Hi, we keep getting asked for a cold-water kitchen tap for sinks where the pipe comes out of the tiles, not the worktop. Think rental flats, small canteens and utility rooms. I'd like a wall-mounted tap with one handle and a spout that swings, in bright chrome. Plan on 50,000 a year. It has to leave the factory at about €15, and please keep it under 0.85 kg, as it hangs from a single pipe.

The wall end is a G1/2 female socket, at least 13 mm deep, flush with the tiles or up to 3 mm behind them. The tap must finish upright and tight to the wall wherever the thread happens to stop, and hide a ragged hole up to 45 mm across. The water should come out 180 to 230 mm from the wall and at least 90 mm above the pipe's centre. Nothing may stand more than 220 mm above that centre, because of shelves. The spout should swing at least 180 degrees, stay where it's left and never hit the handle. The outlet must take a standard M22 x 1 aerator.

People should get from shut to full flow in one movement without letting go, with 15 N at most at the handle's end. I want at least 9 L/min at 3 bar. Mains pressure goes up to 5 bar, and the shut tap has to hold 16 bar in the test. It should last 200,000 openings. Expect abuse: 100 N hung on the end of the spout, and 6 N m on the handle when it's already at its stop. When it does start to drip one day, a plumber should be able to cure it from the front with ordinary tools, leaving the tap on the wall.

The designer's answer:

## What the wall and the users do to it

The tap is a cantilever on one pipe thread. If the outlet is about 165 mm in front of the spout's swivel axis, 100 N there puts some 16 N m into the swivel, and about 21 N m into the tail at the wall. With the spout swung sideways, the 16 N m becomes a twist that can unscrew the tail. Pressure is milder: 16 bar reaches only the parts ahead of the shut valve, and the spout sees little more than the aerator's back pressure.

## One line from wall to hand

I put inlet, valve and handle on one axis, with the spout rising at right angles. A handle on the side would need a third machining axis in the body. In line, two axes do everything, and the valve comes out at the front with the tap still on the wall.

A rubber-washer valve is cheap, but over an 11 mm seat it must lift a quarter of the bore, 2.75 mm. At a thread pitch of about 2 mm that is well over a turn, so the hand must let go. Two lapped ceramic discs open in 90 degrees and suit 200,000 openings better than a soft seat. Each has two quadrant ports, 33 mm² in all. Shut, 1.4 mm of ceramic separates the ports' edges.

The discs sit in a brass cartridge with a G1/2 thread and a 17 mm hexagon. Its rim stops on the body's front face, which sets the squeeze of a silicone seat seal from 4.8 to 4.0 mm. That seal also springs the discs together. Water leaves through two windows into a ring chamber and rises through an 8 mm passage. The passage lies 4.5 mm in front of the spout's axis and clears the seat plane by 0.5 mm, so it cannot bypass the valve.

## Upright and tight to the wall

A tap screwed in until it stands upright can stop anywhere within one pitch, 1.814 mm. A fixed flange would leave up to that much gap. Mine slides 5.5 mm on an O-ring on the tail: 2.5 mm so that some turn always suits, and 3 mm for a socket behind the tiles. In such a socket a tail cut for a flush one may have only 6.2 mm of full thread, and a stock 10 mm extension would carry the tap out of the flange's reach. So the tail is 3 mm longer, which gives 6.2 + 3 = 9.2 mm. The O-ring is squeezed from 1.8 to 1.45 mm, 19 per cent, and holds the flange without screws. The flange is 54 mm across, which covers the 45 mm hole. It is pressed from 0.5 mm stainless 304 and polished. Its 8 mm sleeve is drawn as a cup and the floor cut off, as a pilot hole would have to stretch almost threefold.

## Body: where the money is

A block that holds the body measures 85 x 49 x 33 mm and weighs 1.15 kg in brass. About 0.3 kg of it would remain. At roughly €7 a kilo, that block alone takes half the budget. So the body is hot forged in CW617N, with both axes in the parting plane and the boss blended in at 3 mm, then turned, polished and chromed.

The thinnest wall before the valve is 2.2 mm, at the tail's O-ring groove. There 100 N x 205 mm on a section modulus of 407 mm³ gives 50 MPa, and 16 bar adds a hoop stress of 1.6 x 7 / 2.2 = 5 MPa.

## A light spout that stays put

A cast spout with 3 mm walls would weigh about 0.40 kg. A bent 20 x 0.9 mm brass tube weighs 0.13 kg, and that difference decides the mass target. The bend radius is 79 mm, nearly four diameters, through 155 degrees. At the riser, 16.4 N m / 247 mm³ = 66 MPa. About 13 N m of it reaches the upper O-ring groove of the spigot below: 13,000 / 181 mm³ = 72 MPa. The tube is ductile C260 and is stress relieved after bending, because strained brass can crack in ammonia cleaners.

A turned spigot is brazed into its foot and a threaded nipple into its tip. The 17.92 mm spigot turns in an 18 mm socket on two O-rings. A wave washer pushes it up with 80 N, so an acetal split ring bears on the lip of the spout nut. Water pushes the same way, so the spout does not jump when the tap opens. The nut tightens on the body, not on the spigot, which stays free to turn. Friction of washer and rings holds the angle.

## A handle that survives being forced

The bar reaches 45 mm above the valve's axis and 26 mm below it. It is pressed through a hub that sits on the stem's 24-tooth spline. An M3 set screw hides under the hub's neck, in the 4 mm gap behind the hub.

At 6 N m the stem's 6.6 mm waist sees 16 x 6000 / (π x 6.6³) = 106 MPa in shear, 184 MPa equivalent. A push at one end of the bar also bends the waist, 18 mm behind it: 133 N on the long end makes 203 MPa in all, 231 N on the short end 236 MPa. Half-hard bar yields at about 250 MPa, so I specify that temper. That leaves only 6 per cent, so the supplier's guaranteed yield must be confirmed before release, or a stronger bar chosen. The stem's wings meet stops inside the housing, so the ceramic never takes this load. The cartridge is tightened to 15 N m, well above the 6 N m that tries to unscrew it.

## Making the rest, and buying what is standard

Cover, nut, handle bar, spigot, nipple and aerator shell are turned from brass bar. The housing is also milled and broached, the stem milled and hobbed. The hub is cross drilled and broached, with its bore masked during plating so that the spline keeps its fit. Split ring and thrust washer are injection moulded, and the seat seal is compression moulded. Discs, O-rings, clip, set screw, wave washer, and the aerator's insert and washer are bought; the wave washer's size may have to be ordered specially.

## Order of assembly

1. Thrust washer and O-rings go on the stem, which enters the housing from the wet end and takes its clip. Discs, seat seal and the housing's O-ring follow.
2. The cartridge is screwed into the body.
3. Spigot and nipple are brazed into the tube, which is then polished and plated. The nut slides over the foot, then split ring, wave washer and O-rings go on.
4. The spout is pushed in and its nut tightened. The loaded aerator is screwed on.
5. After a leak test come cover, handle and set screw, then the flange on its O-ring.

## Check against the brief

- **Bright chrome:** the outer brass parts are chromed. The flange is bare polished steel, so its shade must be matched on a sample, or it must be plated too.
- **Cost, €15:** not costed; quotes for parts, plating and assembly at 50,000 a year have to settle it. The forging, tube spout, pressed flange and bought discs serve it.
- **Mass, 0.85 kg:** estimated at 0.74 kg, to be weighed.
- **Upright and tight to the wall:** met, from a flush socket to one 3 mm behind the tiles, 5.5 mm of slide against 3 + 1.814 = 4.814 mm. The tail needs at most 10.5 + 1.814 = 12.3 mm of the socket's 13. At a flush socket up to 5.5 mm of the tail shows between flange and barrel.
- **Hole of 45 mm:** met, with 4.5 mm of cover all round if centred.
- **Outlet:** met, 208 to 213 mm from the wall. Its lowest lip is 104 mm above the pipe's centre.
- **Height, 220 mm:** met, 192 mm.
- **Swing:** met, about 100 degrees each way before the wall. The arm passes at least 104 mm up, and the bar ends at 45 mm.
- **Spout stays where left:** to be tested.
- **Aerator:** met, M22 x 1.
- **One movement:** met, 90 degrees.
- **Effort, 15 N:** estimated at 0.3 N m, or 7 N at the bar's end, to be tested.
- **Flow, 9 L/min:** to be tested. The insert is rated at 12 L/min at 3 bar, and the disc ports take some of that pressure.
- **16 bar and 200,000 openings:** to be tested.
- **100 N and 6 N m:** the stresses worked out above are below the yield of unheated brass, but at the stem's waist by only 6 per cent, which the bar's guaranteed yield has to bear out. Brazing softens the tube's foot and the spigot, so these are to be tested, and so is whether the tail stays put in the wall.
- **Drip cured from the front:** the layout allows it, with handle and cover off and a 17 mm spanner. The same turn could unscrew the tail, so the body must be held by its spout; to be tested on a scaled tap.

These weak spots are still open. The tail has no locknut, and both the sideways spout load and a forced opening can unscrew it. So I specify an anaerobic pipe sealant approved for drinking water instead of tape, as it locks the thread at any angle; its grip against the spout's 16 N m has to be tested on a chromed tail, where it cures slowly, and the tap will be harder to take down. If it slips, the tail needs a locknut, with a longer tail thread to carry it and a deeper flange to clear it, as the sleeve now ends 3.5 mm from the wall. Walls beside the threads are thin: 0.75 mm in the aerator shell and 0.85 mm in the cover. If they give when overtightened, both parts must grow outside. The flange's sleeve is deep for 0.5 mm sheet and may split as it is drawn, so the tool's try-out must prove it. The spline sets the bar only to the nearest 15-degree step, so it may stand 7.5 degrees off upright, which the buyer has yet to be asked about, and 8 x 24 is not the only handle spline in the trade. The stream leaves 25 degrees forward of vertical, so splash needs a trial in a real sink.

design.py (build123d, millimetres) builds the pieces and their assembly, and ends with product, the parts list, where each made piece names the folder of its shop programs. Its other words: bodies: what moves as one, the first standing still; joins: how the copies of a body hold; joints: a tree, each at 0 in the pose drawn; holds_by: the pair that keeps a setting, or hand, or load; flexible: thin and springy; stops: copies that meet at the end of a range; order: each copy with the way it comes from, and how far; show: about six seconds of the product at work; stands: false if it is held, hung or bolted down; mounted: what a wall, door or bench holds; yearly: how many are made in a year; spec: the ratings, loads, sizes and flows of such a product; aside: pushed off its place meanwhile.

FILE: design.py
"""Wall-mounted sink tap: quarter-turn ceramic disc valve, T-handle and swivel gooseneck."""
from math import cos, radians, sin, tan

from build123d import *


# Standard threads
G12_D, G12_PITCH = 20.955, 1.814  # G1/2 to ISO 228: inlet and cartridge
M24_D, M22_D, FINE_PITCH = 24, 22, 1  # M24 x 1: cover and spout nut; M22 x 1: aerator
M24_CORE, M22_CORE = 23, 21  # bores of the inside threads
# Threads are cut under and over size on flanks and crests, for the plating: it adds 0.04 to an outside thread and half that in a bore.
MALE_PLAY, FEMALE_PLAY = 0.12, 0.02  # plated, they are 6g, 6H and class A
EDGE, THREAD_LEAD = 0.3, 0.7  # broken edges; chamfers that start a fine thread or a spline
DRILL_POINT = 140

# Body. Lengths along the valve run from the seat, which lies on the spout's axis.
AXIS_Z = 27
BARREL_BACK, BARREL_BACK_D = -33, 33
BARREL_FRONT, BARREL_FRONT_D = 24, 27
BOSS_D, BOSS_TOP, BOSS_BLEND = 27.5, 25, 3
TAIL_END, TAIL_THREAD, PIPE_LEAD = -60.5, 15, 1.3  # 10.5 to 13 of the tail goes into the G1/2 wall socket, flush or up to 3 behind the tiles
TAIL_GROOVE, TAIL_GROOVE_W = -41.3, 2.65  # for the O-ring that grips the flange
INLET_D, INLET_END, SEAT_D = 14, -6, 11
CHAMBER_D, CHAMBER_END = 23, 13.5
MOUTH_D, MOUTH_START, MOUTH_LEAD_D, MOUTH_LEAD_L = 21.4, 21, 22.4, 0.9  # bore for the housing O-ring
STUB_TOP, RELIEF_D, RELIEF_W = 32, 22.5, 2  # thread for the spout nut
SOCKET_D, SOCKET_FLOOR, SOCKET_LEAD_D, SOCKET_LEAD_L = 18, 14, 19.2, 1.3
PASSAGE_D, PASSAGE_X = 8, 4.5
RING_LEAD, RING_LEAD_L = 0.4, 1  # lead-in for O-rings

# Wall flange. Its sleeve slides 5.5 on the tail's O-ring, 3 for the socket's depth and 2.5 for a turn of the thread, so it meets the wall with the spout upright.
FLANGE_STEPS = [(54, 5.5), (48, 8.5), (42, 11.5)]  # diameter, height above the wall
FLANGE_D, FLANGE_H = FLANGE_STEPS[0][0], FLANGE_STEPS[-1][1]
FLANGE_T, FLANGE_BEND_R, FLANGE_HOLE, FLANGE_SLEEVE = 0.5, 1, 21.3, 8  # the sleeve is drawn as a cup, then its floor is cut off

# Cartridge housing, to the trade's half-inch sizes (G1/2, 18.3 barrel, 23.8 rim, M24 x 1, 17 hexagon)
HOUSING_D, HOUSING_END = 18.3, 0.2
NECK_D = 18.4  # under the O-rings of cartridge and flange
RIM_D, RIM_END, RIM_RELIEF_W, HEX_START = 23.8, 26, 1.5, 31  # the plain rim seats on the body
HEX_AF, HOUSING_TOP = 17, 36
SEAL_BORE, SEAL_LEAD, SEAL_LEAD_L = 16.6, 0.25, 0.6  # wider than the keyways, so that it backs the seal all round
DISC_BORE, DISC_BORE_END = 15, 13
COLLAR_BORE, COLLAR_BORE_END = 12.7, 20.5
STEM_BORE = 10
WINDOW_W, WINDOW_FLOOR = 5, 5.5  # the floor is measured from the axis
KEYWAY_W, KEYWAY_AT, KEYWAY_END = 3, 6.7, 6.8
STOP_R, STOP_END = 7.45, 17.5
CHIP_ROOM_W = COLLAR_BORE_END - STOP_END  # runs up to the thrust face, to clear the washer's gate vestige

# Seat seal and ceramic discs. The seal's two beads take the squeeze; it fills 83 % of its room
SEAL_D, SEAL_RIM_T, SEAL_HOLE, BEAD_W = 16.8, 2.8, 12, 1.4
SEAL_FREE, SEAL_FITTED = 4.8, 4
DISC_D, FIXED_T, MOVING_T = 14.8, 2.5, 3
PORT_APEX, NOTCH_DEPTH, DISC_PLAY = 1, 1.2, 0.1

# Cover and handle
COVER_L, COVER_END_D, COVER_EDGE_R = 26, 22.5, 1
COVER_MOUTH_D, COVER_MOUTH_L = 24.4, 2.5  # clears the cartridge's rim
COVER_THREAD, COVER_BORE_L, COVER_INSIDE_D, COVER_WALL, COVER_HOLE = 7.5, 9.5, 20, 1.5, 15.5
HUB_D, HUB_BACK, HUB_FRONT, HUB_BACK_R, HUB_FRONT_R = 21.5, 54, 74, 0.7, 1.2
CROWN_H, CROWN_D, CROWN_R = 0.5, 8, 80  # the front is slightly domed
HUB_NECK_D, HUB_START = 15, 45  # runs on into the cover
HUB_BORE, HUB_LEAD_D, HUB_SPLINE_END, SPLINE_PLAY = 7.1, 8.8, 57.5, 0.2  # the radial play leaves 0.05 on each hobbed flank
BAR_D, BAR_AT, LONG_REACH, SHORT_REACH, BAR_EDGE_R = 9.5, 60, 45, 26, 0.6
BAR_HOLE, BAND_D, BAND_L, BAND_LEAD = 9.6, 9.63, 16, 0.5  # the bar's knurled band is pressed through the hub
SCREW_D, SCREW_PITCH, SCREW_L = 3, 0.5, 4
SCREW_AT = (BARREL_FRONT + COVER_L + HUB_BACK) / 2  # under the neck, in the gap between cover and hub

# Stem of half-hard drawn bar, 55 from seat to tip, with the trade's 8 x 24 spline
STEM_D, SHANK_END = 9.95, 39
STEM_START = SEAL_FITTED + FIXED_T + MOVING_T - NOTCH_DEPTH
STEM_END = BAR_AT - BAND_D / 2  # the handle is pushed on until its bar meets the tip
WING_D, WING_T, WING_END = 14.5, 4, STOP_END
TANG_GAP, TANG_H = 9, 2.2
COLLAR_D, THRUST_BORE, THRUST_T = 12.5, 10.2, 1
COLLAR_END = COLLAR_BORE_END - THRUST_T
STEM_GROOVES, STEM_GROOVE_D, STEM_GROOVE_W = (25, 30), 7.6, 2
CLIP_AT, CLIP_GROOVE_D, CLIP_T, CLIP_GROOVE_W = HOUSING_TOP + 0.3, 8, 1, 1.05  # DIN 6799 size 8
SPLINE_D, SPLINE_ROOT, SPLINE_TEETH, SPLINE_START = 8, 6.65, 24, 45.5
TOOTH_TIP, TOOTH_FOOT = 1.1, 5.5  # half angles of a tooth
WAIST_D, WAIST_START = 6.6, 42  # the cone behind it leads the O-rings onto the shank
SCREW_GROOVE_W = SCREW_D + 0.2

# Spout. Heights run from the body's axis.
TUBE_D, BEND_START, BEND_R, BEND_ANGLE, TIP_L = 20, 103, 79, 155, 11
TUBE_WALL, TUBE_FOOT = 0.9, 37
TIP_BORE, TIP_BORE_L, BRAZE_PLAY = 18.4, 5, 0.15  # the tip is reamed round for the nipple
SPIGOT_D, SPIGOT_END, SPIGOT_BORE, SPIGOT_MOUTH_D, SPIGOT_LAP = 17.92, 15, 12, 15, 8
SPIGOT_LAP_D = TUBE_D - 2 * TUBE_WALL - BRAZE_PLAY
SPIGOT_GROOVES, SPIGOT_GROOVE_D, SPIGOT_GROOVE_W = (19, 25), 14.8, 2.65
WAVE_D, WAVE_BORE, WAVE_T, WAVES, WAVE_FREE, WAVE_FITTED = 22.6, 18.2, 0.5, 3, 1, 0.7  # presses with 80 N
SPIGOT_COLLAR, SPIGOT_COLLAR_T = STUB_TOP + WAVE_FITTED, 1.5
SPLIT_D, SPLIT_BORE, SPLIT_T, SPLIT_GAP = 22.6, 18.4, 1.5, 2
SPLIT_AT, SPLIT_GROOVE_D, SPLIT_GROOVE_W = SPIGOT_COLLAR + SPIGOT_COLLAR_T, 18.2, 1.6
NUT_H, NUT_TOP_D, NUT_EDGE_R = 15, 24, 0.6
NUT_THREAD, NUT_LIP, NUT_HOLE = 7, SPLIT_AT + SPLIT_T - BOSS_TOP, 20.4  # the wave washer keeps the split ring against the lip

# Aerator. Lengths run from the tube's tip.
SHELL_D = 23.5
SHELL_L, NOSE_D, NOSE_L, NOSE_R, OUTLET_D = 19.5, 20.6, 4, 6, 19
SLOT_W, SLOT_DEPTH, SLOT_ANGLE = 1.5, 2.5, 55
SHELL_THREAD, SHELL_BORE, SHELL_BORE_END = 6, 20.1, 17
NIPPLE_L, NIPPLE_BORE, NIPPLE_LAP, NIPPLE_LAP_D = 5, 15, 4.5, TIP_BORE - BRAZE_PLAY
WASHER_D, WASHER_FREE, WASHER_FITTED = 21, 2, 1.6
INSERT_D, INSERT_L, INSERT_COLLAR_D, INSERT_COLLAR_L = 19.9, 10, 20.8, 3  # insert for M22 shells
INSERT_FLOOR, INSERT_CELL = 3, 2.4
SHELL_LEDGE = NIPPLE_L + WASHER_FITTED + INSERT_COLLAR_L

ON_FLOOR = (Align.CENTER, Align.CENTER, Align.MIN)
ALONG = Plane(origin=(0, 0, 0), x_dir=(0, 1, 0), z_dir=(0, 0, -1))  # for half sections of the barrel
TUBE_TIP = Pos(BEND_R, 0, BEND_START) * Rot(0, BEND_ANGLE, 0) * Pos(-BEND_R, 0, TIP_L)  # z runs out of the tube


def radial(*points):
    """Corners of a half section, from (diameter, length) pairs."""
    return [(d / 2, z) for d, z in points]


def rim(builder, d, z):
    """The circular edge of diameter d at height z."""
    return [e for e in builder.edges().filter_by(GeomType.CIRCLE) if abs(2 * e.radius - d) + abs(e.arc_center.Z - z) < 0.01]


def point_length(d):
    return d / 2 / tan(radians(DRILL_POINT / 2))


def serration(play=0):
    """Outline of the spline."""
    tooth = [(SPLINE_ROOT, -TOOTH_FOOT), (SPLINE_D, -TOOTH_TIP), (SPLINE_D, TOOTH_TIP), (SPLINE_ROOT, TOOTH_FOOT)]
    corners = [(d / 2 + play, radians(360 * k / SPLINE_TEETH + a)) for k in range(SPLINE_TEETH) for d, a in tooth]
    return [(r * cos(a), r * sin(a)) for r, a in corners]


def groove(d, floor_d, start, width):
    """The ring that a grooving tool takes out of a shaft of diameter d."""
    with BuildPart() as ring:
        with BuildSketch(Plane.XY.offset(start)):
            Circle(d / 2 + 1)
            Circle(floor_d / 2, mode=Mode.SUBTRACT)
        extrude(amount=width)
    return ring.part


def flat_ring(d, bore, thickness):
    with BuildPart() as ring:
        Cylinder(d / 2, thickness, align=ON_FLOOR)
        Hole(bore / 2)
    return ring.part


def o_ring(bore, cord):
    with BuildPart() as ring:
        Torus((bore + cord) / 2, cord / 2)
    return ring.part


def body_outside():
    """The tapered barrel with the boss blended into it."""
    with BuildPart() as outside:
        with BuildSketch(Plane.YZ.offset(BARREL_BACK)):
            Circle(BARREL_BACK_D / 2)
        with BuildSketch(Plane.YZ.offset(BARREL_FRONT)):
            Circle(BARREL_FRONT_D / 2)
        loft(ruled=True)
        Cylinder(BOSS_D / 2, BOSS_TOP, align=ON_FLOOR)
        fillet(outside.edges(Select.NEW), BOSS_BLEND)
    return outside.part


def make_body():
    with BuildPart() as body:
        add(body_outside())
        chamfer(body.faces().sort_by(Axis.X)[-1].edges(), EDGE)
        with BuildSketch(ALONG):  # inlet tail
            Polygon(*radial((0, TAIL_END), (G12_D - 2 * PIPE_LEAD, TAIL_END), (G12_D, TAIL_END + PIPE_LEAD),
                            (G12_D, BARREL_BACK), (0, BARREL_BACK)), align=None)
        revolve(axis=Axis.X)
        add(Rot(0, 90, 0) * groove(G12_D, NECK_D, TAIL_GROOVE, TAIL_GROOVE_W), mode=Mode.SUBTRACT)
        with BuildSketch(Plane.XZ):  # thread for the spout nut
            Polygon(*radial((0, BOSS_TOP), (RELIEF_D, BOSS_TOP), (RELIEF_D, BOSS_TOP + RELIEF_W), (M24_D, BOSS_TOP + RELIEF_W),
                            (M24_D, STUB_TOP - THREAD_LEAD), (M24_D - 2 * THREAD_LEAD, STUB_TOP), (0, STUB_TOP)), align=None)
        revolve(axis=Axis.Z)
        with BuildSketch(ALONG):  # inlet, seat, ring chamber, cartridge thread and O-ring bore
            Polygon(*radial((0, TAIL_END), (INLET_D, TAIL_END), (INLET_D, INLET_END), (SEAT_D, INLET_END + point_length(INLET_D - SEAT_D)),
                            (SEAT_D, 0), (CHAMBER_D, 0), (CHAMBER_D, CHAMBER_END), (G12_D, CHAMBER_END), (G12_D, MOUTH_START - (MOUTH_D - G12_D) / 2),
                            (MOUTH_D, MOUTH_START), (MOUTH_D, BARREL_FRONT - MOUTH_LEAD_L), (MOUTH_LEAD_D, BARREL_FRONT),
                            (0, BARREL_FRONT)), align=None)
        revolve(axis=Axis.X, mode=Mode.SUBTRACT)
        with BuildSketch(Plane.XZ):  # spout socket
            Polygon(*radial((0, SOCKET_FLOOR), (SOCKET_D, SOCKET_FLOOR), (SOCKET_D, STUB_TOP - SOCKET_LEAD_L),
                            (SOCKET_LEAD_D, STUB_TOP), (0, STUB_TOP)), align=None)
        revolve(axis=Axis.Z, mode=Mode.SUBTRACT)
        with Locations((PASSAGE_X, 0, 0)):  # passage from the chamber to the socket
            Cylinder(PASSAGE_D / 2, SOCKET_FLOOR, align=ON_FLOOR, mode=Mode.SUBTRACT)
    return body.part


def flange_form(inset, taper=0):
    """The stepped outline with the sleeve's recess, solid, set in from the flange's show face; each step is straight unless given a taper."""
    corners, floor = [], 0
    for d, height in FLANGE_STEPS:
        corners += [(d / 2 - inset, floor), (d / 2 - inset - taper, height - inset)]
        floor = height - inset
    mouth, recess = (FLANGE_HOLE / 2 + inset, floor), floor - FLANGE_SLEEVE + FLANGE_T
    with BuildPart() as form:
        with BuildSketch(Plane.XZ) as half:
            Polygon((0, 0), *corners, mouth, (mouth[0], recess), (0, recess), align=None)
            for corner in (*corners[1::2], mouth):
                fillet(half.vertices().sort_by_distance(corner)[0], FLANGE_BEND_R + FLANGE_T - inset)
            for corner in corners[2::2]:
                fillet(half.vertices().sort_by_distance(corner)[0], FLANGE_BEND_R + inset)
        revolve(axis=Axis.Z)
    return form.part


def make_flange():
    with BuildPart() as flange:
        add(flange_form(0))
        add(flange_form(FLANGE_T), mode=Mode.SUBTRACT)
        Hole(FLANGE_HOLE / 2)
    return flange.part


def make_housing():
    with BuildPart() as housing:
        with BuildSketch(Plane.XZ):
            Polygon(*radial((SEAL_BORE + 2 * SEAL_LEAD, HOUSING_END), (HOUSING_D, HOUSING_END), (HOUSING_D, CHAMBER_END), (G12_D, CHAMBER_END + PIPE_LEAD),
                            (G12_D, MOUTH_START), (NECK_D, MOUTH_START), (NECK_D, BARREL_FRONT), (RIM_D, BARREL_FRONT), (RIM_D, RIM_END), (M24_D, RIM_END),
                            (M24_D, HEX_START - THREAD_LEAD), (M24_D - 2 * THREAD_LEAD, HEX_START), (STEM_BORE, HEX_START),
                            (STEM_BORE, COLLAR_BORE_END + RING_LEAD_L), (STEM_BORE + 2 * RING_LEAD, COLLAR_BORE_END),
                            (DISC_BORE, STOP_END + CHIP_ROOM_W), (DISC_BORE, STOP_END), (COLLAR_BORE, STOP_END),
                            (COLLAR_BORE, DISC_BORE_END), (DISC_BORE, DISC_BORE_END), (DISC_BORE, SEAL_FITTED), (SEAL_BORE, SEAL_FITTED),
                            (SEAL_BORE, HOUSING_END + SEAL_LEAD_L)), align=None)
        revolve(axis=Axis.Z)
        add(groove(M24_D, RELIEF_D, RIM_END, RIM_RELIEF_W), mode=Mode.SUBTRACT)
        with BuildSketch(Plane.XY.offset(HEX_START)):  # spanner hexagon
            RegularPolygon(HEX_AF / 2, 6, major_radius=False)
            Circle(STEM_BORE / 2, mode=Mode.SUBTRACT)
        extrude(amount=HOUSING_TOP - HEX_START)
        with BuildSketch(Plane.XY.offset(DISC_BORE_END)):  # the wings swing between two stops
            Circle(STOP_R)
            with PolarLocations(0, 2), Locations((WING_T / 2, -WING_T / 2)):
                Rectangle(STOP_R, STOP_R, align=(Align.MIN, Align.MAX), mode=Mode.SUBTRACT)
        extrude(amount=STOP_END - DISC_BORE_END, mode=Mode.SUBTRACT)
        with BuildSketch(Plane.XY):  # keyways for the fixed disc
            SlotCenterToCenter(2 * KEYWAY_AT, KEYWAY_W, rotation=90)
        extrude(amount=KEYWAY_END, mode=Mode.SUBTRACT)
        with PolarLocations(WINDOW_FLOOR, 2), Locations((0, 0, DISC_BORE_END)):  # outlet windows
            Box(HOUSING_D, HOUSING_D, WINDOW_W, align=(Align.MIN, Align.CENTER, Align.MAX), mode=Mode.SUBTRACT)
    return housing.part


def make_stem():
    with BuildPart() as stem:
        with BuildSketch(Plane.XY.offset(STEM_START)):  # wings
            Circle(WING_D / 2)
            Rectangle(2 * WING_D, WING_T, mode=Mode.INTERSECT)
        extrude(amount=WING_END - STEM_START)
        with Locations((0, 0, STEM_START)):  # leaves a tang at each end
            Box(TANG_GAP, WING_D, TANG_H, align=ON_FLOOR, mode=Mode.SUBTRACT)
        with BuildSketch(Plane.XZ):
            Polygon(*radial((0, WING_END), (COLLAR_D, WING_END), (COLLAR_D, COLLAR_END), (STEM_D, COLLAR_END), (STEM_D, SHANK_END), (WAIST_D, WAIST_START),
                            (WAIST_D, SPLINE_START), (SPLINE_D, SPLINE_START + THREAD_LEAD), (SPLINE_D, STEM_END - THREAD_LEAD),
                            (SPLINE_D - 2 * THREAD_LEAD, STEM_END), (0, STEM_END)), align=None)
        revolve(axis=Axis.Z)
        with BuildSketch(Plane.XY.offset(SPLINE_START)):  # gaps between the teeth
            Circle(SPLINE_D)
            Polygon(*serration(), align=None, mode=Mode.SUBTRACT)
        extrude(amount=STEM_END - SPLINE_START, mode=Mode.SUBTRACT)
        for start in STEM_GROOVES:
            add(groove(STEM_D, STEM_GROOVE_D, start, STEM_GROOVE_W), mode=Mode.SUBTRACT)
        add(groove(STEM_D, CLIP_GROOVE_D, CLIP_AT, CLIP_GROOVE_W), mode=Mode.SUBTRACT)
        add(groove(SPLINE_D, WAIST_D, SCREW_AT - SCREW_GROOVE_W / 2, SCREW_GROOVE_W), mode=Mode.SUBTRACT)
    return stem.part


def disc(thickness, port_angle):
    """A ceramic disc with two quadrant ports."""
    with BuildPart() as plate:
        Cylinder(DISC_D / 2, thickness, align=ON_FLOOR)
        with BuildSketch():
            with PolarLocations(PORT_APEX, 2, start_angle=port_angle):
                Rectangle(SEAT_D, SEAT_D, rotation=-45, align=Align.MIN)
            Circle(SEAT_D / 2, mode=Mode.INTERSECT)
        extrude(amount=thickness, mode=Mode.SUBTRACT)
    return plate.part


def make_fixed_disc():
    with BuildPart() as fixed:
        add(disc(FIXED_T, 0))
        with PolarLocations(KEYWAY_AT, 2, start_angle=90):  # tabs
            Cylinder(KEYWAY_W / 2 - DISC_PLAY, FIXED_T, align=ON_FLOOR)
    return fixed.part


def make_moving_disc():
    with BuildPart() as moving:
        add(disc(MOVING_T, 90))
        with PolarLocations(TANG_GAP / 2 - DISC_PLAY, 2), Locations((0, 0, MOVING_T)):  # notches for the tangs
            Box(DISC_D, WING_T + DISC_PLAY, NOTCH_DEPTH, align=(Align.MIN, Align.CENTER, Align.MAX), mode=Mode.SUBTRACT)
    return moving.part


def make_seat_seal():
    with BuildPart() as seal:
        with BuildSketch(Plane.XZ), Locations(((SEAL_HOLE + BEAD_W) / 2, 0)):
            SlotOverall(SEAL_FREE, BEAD_W, rotation=90)
            Rectangle((SEAL_D - SEAL_HOLE - BEAD_W) / 2, SEAL_RIM_T, align=(Align.MIN, Align.CENTER))
        revolve(axis=Axis.Z)
    return seal.part


def make_thrust_washer():
    return flat_ring(COLLAR_D, THRUST_BORE, THRUST_T)


def make_clip():
    """DIN 6799 E-clip."""
    with BuildPart() as clip:
        add(flat_ring(2 * CLIP_GROOVE_D, CLIP_GROOVE_D, CLIP_T))
        Box(CLIP_GROOVE_D, 0.88 * CLIP_GROOVE_D, CLIP_T, align=(Align.MIN, Align.CENTER, Align.MIN), mode=Mode.SUBTRACT)
    return clip.part


def make_cover():
    with BuildPart() as cover:
        with BuildSketch(Plane.XZ):
            Polygon(*radial((COVER_MOUTH_D, 0), (BARREL_FRONT_D, 0), (COVER_END_D, COVER_L), (COVER_HOLE, COVER_L),
                            (COVER_HOLE, COVER_L - COVER_WALL), (COVER_INSIDE_D, COVER_L - COVER_WALL), (M24_CORE, COVER_BORE_L),
                            (M24_CORE, COVER_THREAD), (M24_D, COVER_THREAD), (M24_D, COVER_MOUTH_L + (COVER_MOUTH_D - M24_D) / 2),
                            (COVER_MOUTH_D, COVER_MOUTH_L)), align=None)
        revolve(axis=Axis.Z)
        fillet(rim(cover, COVER_END_D, COVER_L), COVER_EDGE_R)
        chamfer(rim(cover, BARREL_FRONT_D, 0), EDGE)
    return cover.part

def make_hub():
    back, front, crown = radial((HUB_D, HUB_BACK), (HUB_D, HUB_FRONT - CROWN_H), (CROWN_D, HUB_FRONT))
    with BuildPart() as hub:
        with BuildSketch(Plane.XZ) as half:
            Polygon(*radial((0, BAR_AT), (HUB_BORE, BAR_AT), (HUB_BORE, HUB_START + (HUB_LEAD_D - HUB_BORE) / 2), (HUB_LEAD_D, HUB_START),
                            (HUB_NECK_D, HUB_START), (HUB_NECK_D, HUB_BACK)), back, front, crown, (0, HUB_FRONT), align=None)
            for corner, radius in ((back, HUB_BACK_R), (front, HUB_FRONT_R), (crown, CROWN_R)):
                fillet(half.vertices().sort_by_distance(corner)[0], radius)
        revolve(axis=Axis.Z)
        chamfer(rim(hub, HUB_NECK_D, HUB_START), EDGE)
        with BuildSketch(Plane.XY.offset(HUB_START)):
            Polygon(*serration(SPLINE_PLAY), align=None)
        extrude(amount=HUB_SPLINE_END - HUB_START, mode=Mode.SUBTRACT)
        with Locations(Location((0, 0, BAR_AT), (0, 90, 0))):
            Hole(BAR_HOLE / 2)
        with Locations(Location((0, 0, SCREW_AT), (0, 90, 0))):  # M3 for the set screw
            Cylinder(SCREW_D / 2, HUB_NECK_D, align=ON_FLOOR, mode=Mode.SUBTRACT)
    return hub.part


def make_bar():
    with BuildPart() as bar:
        with BuildSketch(Plane.XZ):
            Polygon(*radial((0, -SHORT_REACH), (BAR_D, -SHORT_REACH), (BAR_D, -BAND_L / 2 - BAND_LEAD), (BAND_D, -BAND_L / 2), (BAND_D, BAND_L / 2),
                            (BAR_D, BAND_L / 2 + BAND_LEAD), (BAR_D, LONG_REACH), (0, LONG_REACH)), align=None)
        revolve(axis=Axis.Z)
        fillet(rim(bar, BAR_D, LONG_REACH) + rim(bar, BAR_D, -SHORT_REACH), BAR_EDGE_R)
    return bar.part


def make_set_screw():
    """ISO 4026"""
    with BuildPart() as screw:
        Cylinder(SCREW_D / 2, SCREW_L, align=(Align.CENTER, Align.CENTER, Align.MAX))
        chamfer(rim(screw, SCREW_D, -SCREW_L), 0.35)
        with BuildSketch():
            RegularPolygon(SCREW_D / 4, 6, major_radius=False)
        extrude(amount=-SCREW_D / 2, mode=Mode.SUBTRACT)
    return screw.part


def spout_path():
    with BuildLine(Plane.XZ) as path:
        riser = Line((0, TUBE_FOOT), (0, BEND_START))
        bend = CenterArc((BEND_R, BEND_START), BEND_R, 180, -BEND_ANGLE)
        PolarLine(bend @ 1, TIP_L, 90 - BEND_ANGLE)
    return path.wire()


def make_spout():
    with BuildPart() as spout:
        with BuildSketch(Plane.XY.offset(TUBE_FOOT)):
            Circle(TUBE_D / 2)
            Circle(TUBE_D / 2 - TUBE_WALL, mode=Mode.SUBTRACT)
        sweep(path=spout_path())
        with Locations(TUBE_TIP * Pos(0, 0, -TIP_BORE_L)):
            Cylinder(TIP_BORE / 2, TIP_BORE_L, align=ON_FLOOR, mode=Mode.SUBTRACT)
    return spout.part


def make_spigot():
    top = TUBE_FOOT + SPIGOT_LAP
    with BuildPart() as spigot:
        with BuildSketch(Plane.XZ):
            Polygon(*radial((SPIGOT_BORE, SPIGOT_END), (SPIGOT_D - 2 * RING_LEAD, SPIGOT_END), (SPIGOT_D, SPIGOT_END + RING_LEAD_L),
                            (SPIGOT_D, SPIGOT_COLLAR), (TUBE_D, SPIGOT_COLLAR), (TUBE_D, TUBE_FOOT), (SPIGOT_LAP_D, TUBE_FOOT),
                            (SPIGOT_LAP_D, top), (SPIGOT_BORE, top)), align=None)
        revolve(axis=Axis.Z)
        chamfer(rim(spigot, SPIGOT_LAP_D, top), EDGE)
        chamfer(rim(spigot, SPIGOT_BORE, SPIGOT_END), (SPIGOT_MOUTH_D - SPIGOT_BORE) / 2)
        for start in SPIGOT_GROOVES:
            add(groove(SPIGOT_D, SPIGOT_GROOVE_D, start, SPIGOT_GROOVE_W), mode=Mode.SUBTRACT)
        add(groove(TUBE_D, SPLIT_GROOVE_D, SPLIT_AT, SPLIT_GROOVE_W), mode=Mode.SUBTRACT)
    return spigot.part


def make_split_ring():
    with BuildPart() as ring:
        add(flat_ring(SPLIT_D, SPLIT_BORE, SPLIT_T))
        Box(SPLIT_D, SPLIT_GAP, SPLIT_T, align=(Align.MIN, Align.CENTER, Align.MIN), mode=Mode.SUBTRACT)
    return ring.part


def make_wave_washer():
    """Drawn at its free height."""
    rise = (WAVE_FREE - WAVE_T) / 2
    angles = [radians(a) for a in range(0, 360, 10)]
    rims = [Spline([(d / 2 * cos(a), d / 2 * sin(a), rise * (1 + cos(WAVES * a))) for a in angles], periodic=True) for d in (WAVE_BORE, WAVE_D)]
    with BuildPart() as washer:
        add(Solid.extrude(Face.make_surface_from_curves(*rims), (0, 0, WAVE_T)))
    return washer.part


def make_spout_nut():
    with BuildPart() as nut:
        with BuildSketch(Plane.XZ):
            Polygon(*radial((M24_D, 0), (BOSS_D, 0), (NUT_TOP_D, NUT_H), (NUT_HOLE, NUT_H), (NUT_HOLE, NUT_LIP),
                            (M24_CORE, NUT_LIP), (M24_CORE, NUT_THREAD), (M24_D, NUT_THREAD)), align=None)
        revolve(axis=Axis.Z)
        fillet(rim(nut, NUT_TOP_D, NUT_H), NUT_EDGE_R)
        chamfer(rim(nut, BOSS_D, 0), EDGE)
    return nut.part


def make_nipple():
    with BuildPart() as nipple:
        with BuildSketch(Plane.XZ):
            Polygon(*radial((NIPPLE_BORE, -NIPPLE_LAP), (NIPPLE_LAP_D, -NIPPLE_LAP), (NIPPLE_LAP_D, 0), (M22_D, 0),
                            (M22_D, NIPPLE_L), (NIPPLE_BORE, NIPPLE_L)), align=None)
        revolve(axis=Axis.Z)
        chamfer(rim(nipple, M22_D, NIPPLE_L), THREAD_LEAD)
        chamfer(rim(nipple, NIPPLE_LAP_D, -NIPPLE_LAP), EDGE)
    return nipple.part


def make_aerator_shell():
    with BuildPart() as shell:
        with BuildSketch(Plane.XZ):
            Polygon(*radial((M22_D, 0), (SHELL_D, 0), (SHELL_D, SHELL_L - NOSE_L), (NOSE_D, SHELL_L), (OUTLET_D, SHELL_L), (OUTLET_D, SHELL_BORE_END),
                            (SHELL_BORE, SHELL_BORE_END), (SHELL_BORE, SHELL_LEDGE), (M22_CORE, SHELL_LEDGE), (M22_CORE, SHELL_THREAD), (M22_D, SHELL_THREAD)), align=None)
        revolve(axis=Axis.Z)
        fillet(rim(shell, SHELL_D, 0), EDGE)
        fillet(rim(shell, SHELL_D, SHELL_L - NOSE_L), NOSE_R)
        with Locations((0, 0, SHELL_L - SLOT_DEPTH)):  # key slots
            Box(SHELL_D, SLOT_W, SLOT_DEPTH, align=ON_FLOOR, mode=Mode.SUBTRACT)
    return shell.part


def make_aerator_insert():
    # The bought insert also holds a filter, two meshes and air slots
    with BuildPart() as insert:
        Cylinder(INSERT_D / 2, INSERT_L, align=ON_FLOOR)
        Cylinder(INSERT_COLLAR_D / 2, INSERT_COLLAR_L, align=ON_FLOOR)
        Cylinder(NIPPLE_BORE / 2 + 1, INSERT_L - INSERT_FLOOR, align=ON_FLOOR, mode=Mode.SUBTRACT)
        with BuildSketch():  # honeycomb outlet
            cells = [c for c in HexLocations(INSERT_CELL / 2 + 0.2, 9, 7) if c.position.length < NIPPLE_BORE / 2]
            with Locations(*cells):
                RegularPolygon(INSERT_CELL / 2, 6, major_radius=False)
        extrude(amount=INSERT_L, mode=Mode.SUBTRACT)
    return insert.part


UPRIGHT = Pos(0, 0, AXIS_Z)  # z runs up the spout's axis
VALVE = UPRIGHT * Rot(0, 90, 0)  # z runs from the seat toward the handle
TIP = UPRIGHT * TUBE_TIP

if __name__ == "__main__":
    neck_ring, stem_ring, spout_ring = o_ring(18, 1.8), o_ring(7.5, 1.5), o_ring(14.5, 2)
    assembly = Compound(children=[
        UPRIGHT * make_body(),  # Body-1
        VALVE * Pos(0, 0, BARREL_BACK - FLANGE_H) * make_flange(),  # Flange-1
        VALVE * Pos(0, 0, TAIL_GROOVE + TAIL_GROOVE_W / 2) * neck_ring,  # Flange O-ring-1
        VALVE * make_housing(),  # Housing-1
        VALVE * Pos(0, 0, (MOUTH_START + BARREL_FRONT) / 2) * neck_ring,  # Housing O-ring-1
        VALVE * Pos(0, 0, SEAL_FITTED / 2) * make_seat_seal(),  # Seat seal-1
        VALVE * Pos(0, 0, SEAL_FITTED) * make_fixed_disc(),  # Fixed disc-1
        VALVE * Pos(0, 0, SEAL_FITTED + FIXED_T) * make_moving_disc(),  # Moving disc-1
        VALVE * make_stem(),  # Stem-1
        VALVE * Pos(0, 0, COLLAR_END) * make_thrust_washer(),  # Thrust washer-1
        *[VALVE * Pos(0, 0, z + STEM_GROOVE_W / 2) * stem_ring for z in STEM_GROOVES],  # Stem O-ring
        VALVE * Pos(0, 0, CLIP_AT) * make_clip(),  # Clip-1
        VALVE * Pos(0, 0, BARREL_FRONT) * make_cover(),  # Cover-1
        VALVE * make_hub(),  # Hub-1
        UPRIGHT * Pos(BAR_AT, 0, 0) * make_bar(),  # Bar-1
        UPRIGHT * Pos(SCREW_AT, 0, -WAIST_D / 2 - SCREW_L) * Rot(180, 0, 0) * make_set_screw(),  # Set screw-1
        UPRIGHT * make_spout(),  # Spout-1
        UPRIGHT * make_spigot(),  # Spigot-1
        *[UPRIGHT * Pos(0, 0, z + SPIGOT_GROOVE_W / 2) * spout_ring for z in SPIGOT_GROOVES],  # Spout O-ring
        UPRIGHT * Pos(0, 0, STUB_TOP + (WAVE_FITTED - WAVE_FREE) / 2) * make_wave_washer(),  # Wave washer-1
        UPRIGHT * Pos(0, 0, SPLIT_AT) * make_split_ring(),  # Split ring-1
        UPRIGHT * Pos(0, 0, BOSS_TOP) * make_spout_nut(),  # Spout nut-1
        TIP * make_nipple(),  # Nipple-1
        TIP * Pos(0, 0, NIPPLE_L + (WASHER_FITTED - WASHER_FREE) / 2) * flat_ring(WASHER_D, NIPPLE_BORE, WASHER_FREE),  # Aerator washer-1
        TIP * Pos(0, 0, NIPPLE_L + WASHER_FITTED) * make_aerator_insert(),  # Aerator insert-1
        TIP * Rot(0, 0, SLOT_ANGLE) * make_aerator_shell(),  # Aerator shell-1
    ])


def thread(male, d, pitch, start, end, axis=(0, 0, 1)):
    return {"male": male, "d": d, "pitch": pitch, "from": [start * a for a in axis], "to": [end * a for a in axis]}


OUT, IN, UP, DOWN = [1, 0, 0], [-1, 0, 0], [0, 0, 1], [0, 0, -1]
JET = [sin(radians(BEND_ANGLE)), 0, cos(radians(BEND_ANGLE))]

product = {
    "name": "Wall-mounted sink tap with swivel spout",
    "yearly": 50000,
    "pieces": {
        "Body": {"folder": "body", "material": "brass CW617N", "finish": "chrome", "threads": [
            thread(True, G12_D, G12_PITCH, TAIL_END, TAIL_END + TAIL_THREAD, OUT),
            thread(False, G12_D, G12_PITCH, CHAMBER_END, MOUTH_START, OUT),
            thread(True, M24_D, FINE_PITCH, BOSS_TOP + RELIEF_W, STUB_TOP)]},
        "Flange": {"folder": "flange", "material": "stainless steel 304", "finish": "chrome"},  # buffed to a mirror, not plated
        "Housing": {"folder": "housing", "material": "brass CW617N", "finish": "brass", "threads": [
            thread(True, G12_D, G12_PITCH, CHAMBER_END, MOUTH_START), thread(True, M24_D, FINE_PITCH, RIM_END + RIM_RELIEF_W, HEX_START)]},
        "Stem": {"folder": "stem", "material": "brass CW617N", "finish": "brass"},
        "Thrust washer": {"folder": "thrust_washer", "material": "acetal (POM)", "finish": "white plastic"},
        "Seat seal": {"folder": "seat_seal", "material": "silicone", "finish": "blue rubber"},
        "Cover": {"folder": "cover", "material": "brass CW617N", "finish": "chrome", "threads": [thread(False, M24_D, FINE_PITCH, COVER_MOUTH_L, COVER_THREAD)]},
        "Hub": {"folder": "hub", "material": "brass CW617N", "finish": "chrome", "threads": [
            {"male": False, "d": SCREW_D, "pitch": SCREW_PITCH, "from": [HUB_BORE / 2, 0, SCREW_AT], "to": [HUB_NECK_D / 2, 0, SCREW_AT]}]},
        "Bar": {"folder": "bar", "material": "brass CW617N", "finish": "chrome"},
        "Spout": {"folder": "spout", "material": "brass C260", "finish": "chrome"},
        "Spigot": {"folder": "spigot", "material": "brass CW617N", "finish": "chrome"},
        "Split ring": {"folder": "split_ring", "material": "acetal (POM)", "finish": "white plastic", "flexible": True},
        "Spout nut": {"folder": "spout_nut", "material": "brass CW617N", "finish": "chrome", "threads": [thread(False, M24_D, FINE_PITCH, 0, NUT_THREAD)]},
        "Nipple": {"folder": "nipple", "material": "brass CW617N", "finish": "chrome", "threads": [thread(True, M22_D, FINE_PITCH, 0, NIPPLE_L)]},
        "Aerator shell": {"folder": "aerator_shell", "material": "brass CW617N", "finish": "chrome", "threads": [thread(False, M22_D, FINE_PITCH, 0, SHELL_THREAD)]},
        "Fixed disc": {"bought": "fixed ceramic valve disc for half-inch cartridges", "material": "alumina ceramic", "finish": "white ceramic", "grams": 1.4},
        "Moving disc": {"bought": "moving ceramic valve disc for half-inch cartridges", "material": "alumina ceramic", "finish": "white ceramic", "grams": 1.5},
        "Housing O-ring": {"bought": "ORING 18x1.8", "material": "rubber EPDM"},
        "Flange O-ring": {"bought": "ORING 18x1.8", "material": "rubber EPDM"},
        "Stem O-ring": {"bought": "ORING 7.5x1.5", "material": "rubber EPDM"},
        "Spout O-ring": {"bought": "ORING 14.5x2", "material": "rubber EPDM"},
        "Wave washer": {"bought": "stainless wave washer 18.2 x 22.6 x 0.5, three waves, 1.0 free, 80 N at 0.7", "material": "stainless spring steel 301",
                        "finish": "stainless steel", "grams": 0.6, "flexible": True},
        "Clip": {"bought": "DIN6799 8", "material": "stainless spring steel 301"},
        "Set screw": {"bought": "ISO4026 M3x4", "material": "stainless steel 304"},  # with a locking patch
        "Aerator insert": {"bought": "honeycomb aerator insert for M22 shells, 12 L/min at 3 bar", "material": "acetal (POM)", "finish": "grey plastic", "grams": 2},
        "Aerator washer": {"bought": "EPDM aerator washer 15 x 21 x 2", "material": "rubber EPDM", "finish": "black rubber", "grams": 0.4},
    },
    "bodies": {
        "body": ["Body-1"],
        "handle": ["Stem-1", "Moving disc-1", "Stem O-ring-1", "Stem O-ring-2", "Clip-1", "Hub-1", "Bar-1", "Set screw-1"],
        "spout": ["Spout-1", "Spigot-1", "Spout O-ring-1", "Spout O-ring-2", "Split ring-1", "Nipple-1", "Aerator washer-1", "Aerator insert-1", "Aerator shell-1"],
    },
    "joins": [
        ["Bar-1", "Hub-1", "press"],  # knurled
        ["Flange-1", "Flange O-ring-1", "press"],  # a push fit by hand, on rubber squeezed 19 %
        ["Spigot-1", "Spout-1", "solder"], ["Nipple-1", "Spout-1", "solder"],  # silver brazed by torch
        ["Split ring-1", "Spigot-1", "snap"],
    ],
    "joints": [
        # The friction of the sprung discs holds the handle as well as the O-rings do
        {"name": "valve", "type": "hinge", "on": "body", "moves": "handle", "at": [0, 0, AXIS_Z], "axis": OUT, "range": [0, 90], "holds_by": ["Stem O-ring-1", "Housing-1"]},
        # The swivel has no stop of its own; the wall ends its swing at about 100 degrees each way
        {"name": "swivel", "type": "hinge", "on": "body", "moves": "spout", "at": [0, 0, AXIS_Z + STUB_TOP], "axis": UP, "holds_by": ["Wave washer-1", "Spigot-1"]},
    ],
    "stops": [{"joint": "valve", "at": angle, "between": ["Stem-1", "Housing-1"]} for angle in (0, 90)],
    "order": [
        {"put": ["Body-1"]},
        {"group": "cartridge", "steps": [  # drinking-water silicone grease on both discs, the thrust washer, the stem and its O-rings
            {"put": ["Housing-1"]},
            {"group": "stem", "steps": [
                {"put": ["Stem-1"]},
                {"put": ["Thrust washer-1"], "from": OUT, "travel": 50},  # its gate over a wing, to pass between the stops
                {"put": ["Stem O-ring-1", "Stem O-ring-2"], "from": OUT, "travel": 45}]},
            {"put": ["@stem"], "from": IN, "travel": 70},
            {"put": ["Clip-1"], "from": UP, "travel": 15},
            {"put": ["Moving disc-1"], "from": IN, "travel": 15},
            {"put": ["Fixed disc-1"], "from": IN, "travel": 15},
            {"put": ["Seat seal-1"], "from": IN, "travel": 10},
            {"put": ["Housing O-ring-1"], "from": IN, "travel": 30}]},
        {"put": ["@cartridge"], "from": OUT, "travel": 30},  # screwed in by its hexagon, to 15 N m
        {"group": "gooseneck", "steps": [  # the same grease on the spigot and its rings
            {"put": ["Spout-1"]},
            {"put": ["Spigot-1"], "from": DOWN, "travel": 15},
            {"put": ["Nipple-1"], "from": JET, "travel": 10},
            {"put": ["Spout nut-1"], "from": DOWN, "travel": 30},
            {"put": ["Split ring-1"], "from": DOWN, "travel": 25, "aside": {"Spout nut-1": [0, 0, NUT_H]}},
            {"put": ["Wave washer-1"], "from": DOWN, "travel": 20, "aside": {"Spout nut-1": [0, 0, NUT_H]}},
            {"put": ["Spout O-ring-2", "Spout O-ring-1"], "from": DOWN, "travel": 15, "aside": {"Spout nut-1": [0, 0, NUT_H]}}]},
        {"put": ["@gooseneck"], "from": UP, "travel": 25},  # the spigot is pushed in, then the nut is screwed down
        {"group": "aerator", "steps": [
            {"put": ["Aerator shell-1"]},
            {"put": ["Aerator insert-1"], "from": [-v for v in JET], "travel": 20},
            {"put": ["Aerator washer-1"], "from": [-v for v in JET], "travel": 12}]},
        {"put": ["@aerator"], "from": JET, "travel": 12},
        {"put": ["Cover-1"], "from": OUT, "travel": 45},
        {"group": "handle", "steps": [
            {"put": ["Hub-1"]},
            {"put": ["Bar-1"], "from": DOWN, "travel": 60}]},
        {"put": ["@handle"], "from": OUT, "travel": 20},
        {"put": ["Set screw-1"], "from": DOWN, "travel": 12},
        {"put": ["Flange O-ring-1"], "from": IN, "travel": 30},
        {"put": ["Flange-1"], "from": IN, "travel": 35},
    ],
    "show": [
        {"move": {"valve": 90}, "seconds": 1.2},
        {"move": {"swivel": -70}, "seconds": 1.2},
        {"move": {"swivel": 70}, "seconds": 1.8},
        {"move": {"swivel": 0}, "seconds": 1},
        {"move": {"valve": 0}, "seconds": 1},
    ],
    "stands": False,
    "mounted": ["Body-1"],  # the tail, with sealant on its thread, screws into the wall's pipe socket, and the flange is then pushed back to the wall
    "spec": {
        "size": [233, FLANGE_D, 219],
        "mates": [["Body-1", "G1/2"]],
        "loads": [{"in": "Body-1", "bar": 16}, {"in": "Spout-1", "bar": 4}, {"joint": "valve", "newton_metres": 6},
                  {"on": "Aerator shell-1", "newtons": 100, "way": DOWN}],
        "flows": [{"of": "water", "bar": 5, "in": [TAIL_END + 2, 0, AXIS_Z], "out": list((TIP * Pos(0, 0, NIPPLE_L + WASHER_FREE)).position),
                   "open": {"valve": 90}, "shut": {"valve": 0}, "bore": 6}],
    },
}
